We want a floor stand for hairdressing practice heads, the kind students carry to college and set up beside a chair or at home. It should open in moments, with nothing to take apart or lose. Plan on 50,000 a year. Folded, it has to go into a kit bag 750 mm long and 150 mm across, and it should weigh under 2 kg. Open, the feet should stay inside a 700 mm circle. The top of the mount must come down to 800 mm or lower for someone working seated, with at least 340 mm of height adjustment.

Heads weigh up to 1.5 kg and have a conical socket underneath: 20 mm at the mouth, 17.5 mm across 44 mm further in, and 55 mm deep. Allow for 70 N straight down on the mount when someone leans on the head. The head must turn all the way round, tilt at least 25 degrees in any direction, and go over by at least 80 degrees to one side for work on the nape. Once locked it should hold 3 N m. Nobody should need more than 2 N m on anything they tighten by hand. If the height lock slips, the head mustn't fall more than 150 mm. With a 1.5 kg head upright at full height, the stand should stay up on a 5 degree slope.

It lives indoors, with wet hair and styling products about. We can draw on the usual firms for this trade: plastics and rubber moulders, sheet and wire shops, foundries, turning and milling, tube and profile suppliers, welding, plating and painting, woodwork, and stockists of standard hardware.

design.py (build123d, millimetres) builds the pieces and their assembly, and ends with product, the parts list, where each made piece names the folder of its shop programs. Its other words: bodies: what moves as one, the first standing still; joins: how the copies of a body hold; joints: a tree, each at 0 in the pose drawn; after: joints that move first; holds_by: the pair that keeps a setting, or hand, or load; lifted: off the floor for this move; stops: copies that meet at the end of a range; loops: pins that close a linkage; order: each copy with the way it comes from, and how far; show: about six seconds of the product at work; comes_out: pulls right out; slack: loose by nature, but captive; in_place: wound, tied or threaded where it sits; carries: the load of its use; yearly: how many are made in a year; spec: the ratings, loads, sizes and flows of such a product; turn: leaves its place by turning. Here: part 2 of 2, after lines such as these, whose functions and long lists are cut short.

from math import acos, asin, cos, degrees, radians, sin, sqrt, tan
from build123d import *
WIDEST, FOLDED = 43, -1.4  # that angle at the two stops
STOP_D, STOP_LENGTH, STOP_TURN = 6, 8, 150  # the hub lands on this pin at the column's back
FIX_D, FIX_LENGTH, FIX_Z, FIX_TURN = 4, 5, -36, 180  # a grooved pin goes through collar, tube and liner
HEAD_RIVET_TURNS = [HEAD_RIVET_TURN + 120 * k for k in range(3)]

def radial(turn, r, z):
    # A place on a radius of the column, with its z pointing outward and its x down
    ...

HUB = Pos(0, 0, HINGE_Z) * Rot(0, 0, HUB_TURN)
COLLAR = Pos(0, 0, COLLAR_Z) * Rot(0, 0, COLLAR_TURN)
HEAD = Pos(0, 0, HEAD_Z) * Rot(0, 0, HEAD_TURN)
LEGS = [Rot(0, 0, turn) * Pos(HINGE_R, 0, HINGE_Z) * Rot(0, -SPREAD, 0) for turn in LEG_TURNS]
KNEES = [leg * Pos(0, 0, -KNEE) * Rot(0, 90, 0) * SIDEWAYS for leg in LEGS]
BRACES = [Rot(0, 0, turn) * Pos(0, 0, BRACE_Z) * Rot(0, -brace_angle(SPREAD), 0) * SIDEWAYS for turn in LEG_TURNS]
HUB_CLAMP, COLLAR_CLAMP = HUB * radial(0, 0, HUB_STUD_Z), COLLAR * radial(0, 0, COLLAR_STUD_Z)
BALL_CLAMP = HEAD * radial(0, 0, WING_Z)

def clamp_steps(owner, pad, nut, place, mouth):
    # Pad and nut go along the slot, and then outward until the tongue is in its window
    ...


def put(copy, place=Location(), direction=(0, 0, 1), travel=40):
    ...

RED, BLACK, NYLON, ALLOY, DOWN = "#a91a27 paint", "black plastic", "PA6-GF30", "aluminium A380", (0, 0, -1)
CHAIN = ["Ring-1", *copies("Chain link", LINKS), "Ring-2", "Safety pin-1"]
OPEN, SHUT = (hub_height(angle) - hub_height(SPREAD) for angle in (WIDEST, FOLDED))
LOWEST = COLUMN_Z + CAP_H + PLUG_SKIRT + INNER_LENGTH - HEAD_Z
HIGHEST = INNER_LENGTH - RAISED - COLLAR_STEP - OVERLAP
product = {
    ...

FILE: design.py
    "stops": [
        {"joint": "fold", "at": OPEN, "between": ["Hub-1", "Stop pin-1"]},
        {"joint": "fold", "at": SHUT, "between": ["Leg-2", "Brace-1"]},
        {"joint": "height.slide", "at": LOWEST, "between": ["Stop plug-1", "Column cap-1"]},
        {"joint": "height.slide", "at": HIGHEST, "between": ["Stop plug-1", "Liner-1"]},
    ],

    "order": [
        {"put": ["Outer tube-1"]},
        put("Stop pin-1", radial(STOP_TURN, 0, 0)),
        {"group": "hub", "steps": clamp_steps("Hub-1", "Hub pad-1", "Clamp nut-1", HUB, -1)},
        put("@hub", travel=300),
        put("Liner-1", travel=100),
        {"group": "collar", "steps": clamp_steps("Collar-1", "Collar pad-1", "Clamp nut-2", COLLAR, 1)},
        put("@collar", travel=60),
        # The pin's hole is drilled through collar, tube and liner at this step; each piece's plan drills it alone
        put("Collar pin-1", COLLAR * radial(FIX_TURN, 0, 0)),
        {"group": "riser", "steps": [{"put": ["Inner tube-1"]}, put("Stop plug-1", direction=DOWN)]},
        put("@riser", direction=DOWN, travel=800),
        put("Column cap-1", direction=DOWN),
        *[put(f"{name}-{k}", at) for k, at in enumerate(BRACES, 1) for name in ("Brace washer", "Brace", "Brace rivet")],
        *[step for k, (leg_at, knee) in enumerate(zip(LEGS, KNEES), 1) for step in (
            put(f"Leg-{k}", leg_at, DOWN), put(f"Hinge rivet-{k}", knee, DOWN, 50),
            put(f"Saddle washer-{k}", leg_at, DOWN), put(f"Saddle washer-{k + 3}", knee, DOWN),
            put(f"Knee rivet-{k}", knee, travel=50), put(f"Foot-{k}", leg_at, DOWN))],
        # Each knob is moulded over its stud and comes to the line as one piece
        {"group": "hub knob", "steps": [{"put": ["Clamp stud-1"]}, put("Clamp knob-1", HUB_CLAMP)]},
        put("@hub knob", HUB_CLAMP),
        # Rings, chain and pin are linked on the bench and hung on the stud as one; here the pin and its ring come last
        {"group": "chain", "steps": [{"put": CHAIN[:1]}, *[{"put": [copy], "in_place": "opened"} for copy in CHAIN[1:-2]]]},
        put("@chain", COLLAR_CLAMP),
        {"group": "height knob", "steps": [{"put": ["Clamp stud-2"]}, put("Clamp knob-2", COLLAR_CLAMP)]},
        put("@height knob", COLLAR_CLAMP),
        put("Safety pin-1", COLLAR_CLAMP),
        {"put": ["Ring-2"], "in_place": "opened"},
        {"group": "head", "steps": [
            {"put": ["Ball housing-1"]},
            *[put(copy, direction=DOWN, travel=120) for copy in ("Peg-1", "Ball cup-1", "Wedge-1", "Ball nut-1", "Housing base-1")],
            {"group": "wing knob", "steps": [{"put": ["Wing stud-1"]}, put("Wing knob-1", BALL_CLAMP)]},
            put("@wing knob", BALL_CLAMP)]},
        put("@head"),
        *[put(f"Head rivet-{k}", HEAD * radial(turn, 0, 0)) for k, turn in enumerate(HEAD_RIVET_TURNS, 1)],
    ],
    "show": [
        {"move": {"height lock": 180, "ball lock": 180, "hub lock": 180}, "seconds": 0.5},
        {"move": {"height.slide": HIGHEST}, "seconds": 1},
        {"move": {"ball.turn": 60}, "seconds": 0.6},
        {"move": {"ball.turn": 0, "height.slide": LOWEST, "swing": 45}, "seconds": 1.1},
        {"move": {"fold": SHUT}, "seconds": 1.1},
        {"move": {"fold": 0}, "seconds": 1},
        {"move": {"height.slide": 0, "swing": 0}, "seconds": 0.7},
        {"move": {"height lock": 0, "ball lock": 0, "hub lock": 0}, "seconds": 0.5},
    ],
    "carries": [{"on": ["Peg-1"], "newtons": 70}],
    "spec": {"size": [None, None, 950], "grams": 1750,
             "work": [{"drive": "fold", "by": "hand", "out": "leg 1", "travel": WIDEST - FOLDED}],
             "loads": [{"on": "Peg-1", "newtons": 70, "way": DOWN}, {"joint": "ball lock", "newton_metres": 2},
                       {"joint": "height lock", "newton_metres": 2}, {"joint": "hub lock", "newton_metres": 2}]},
}
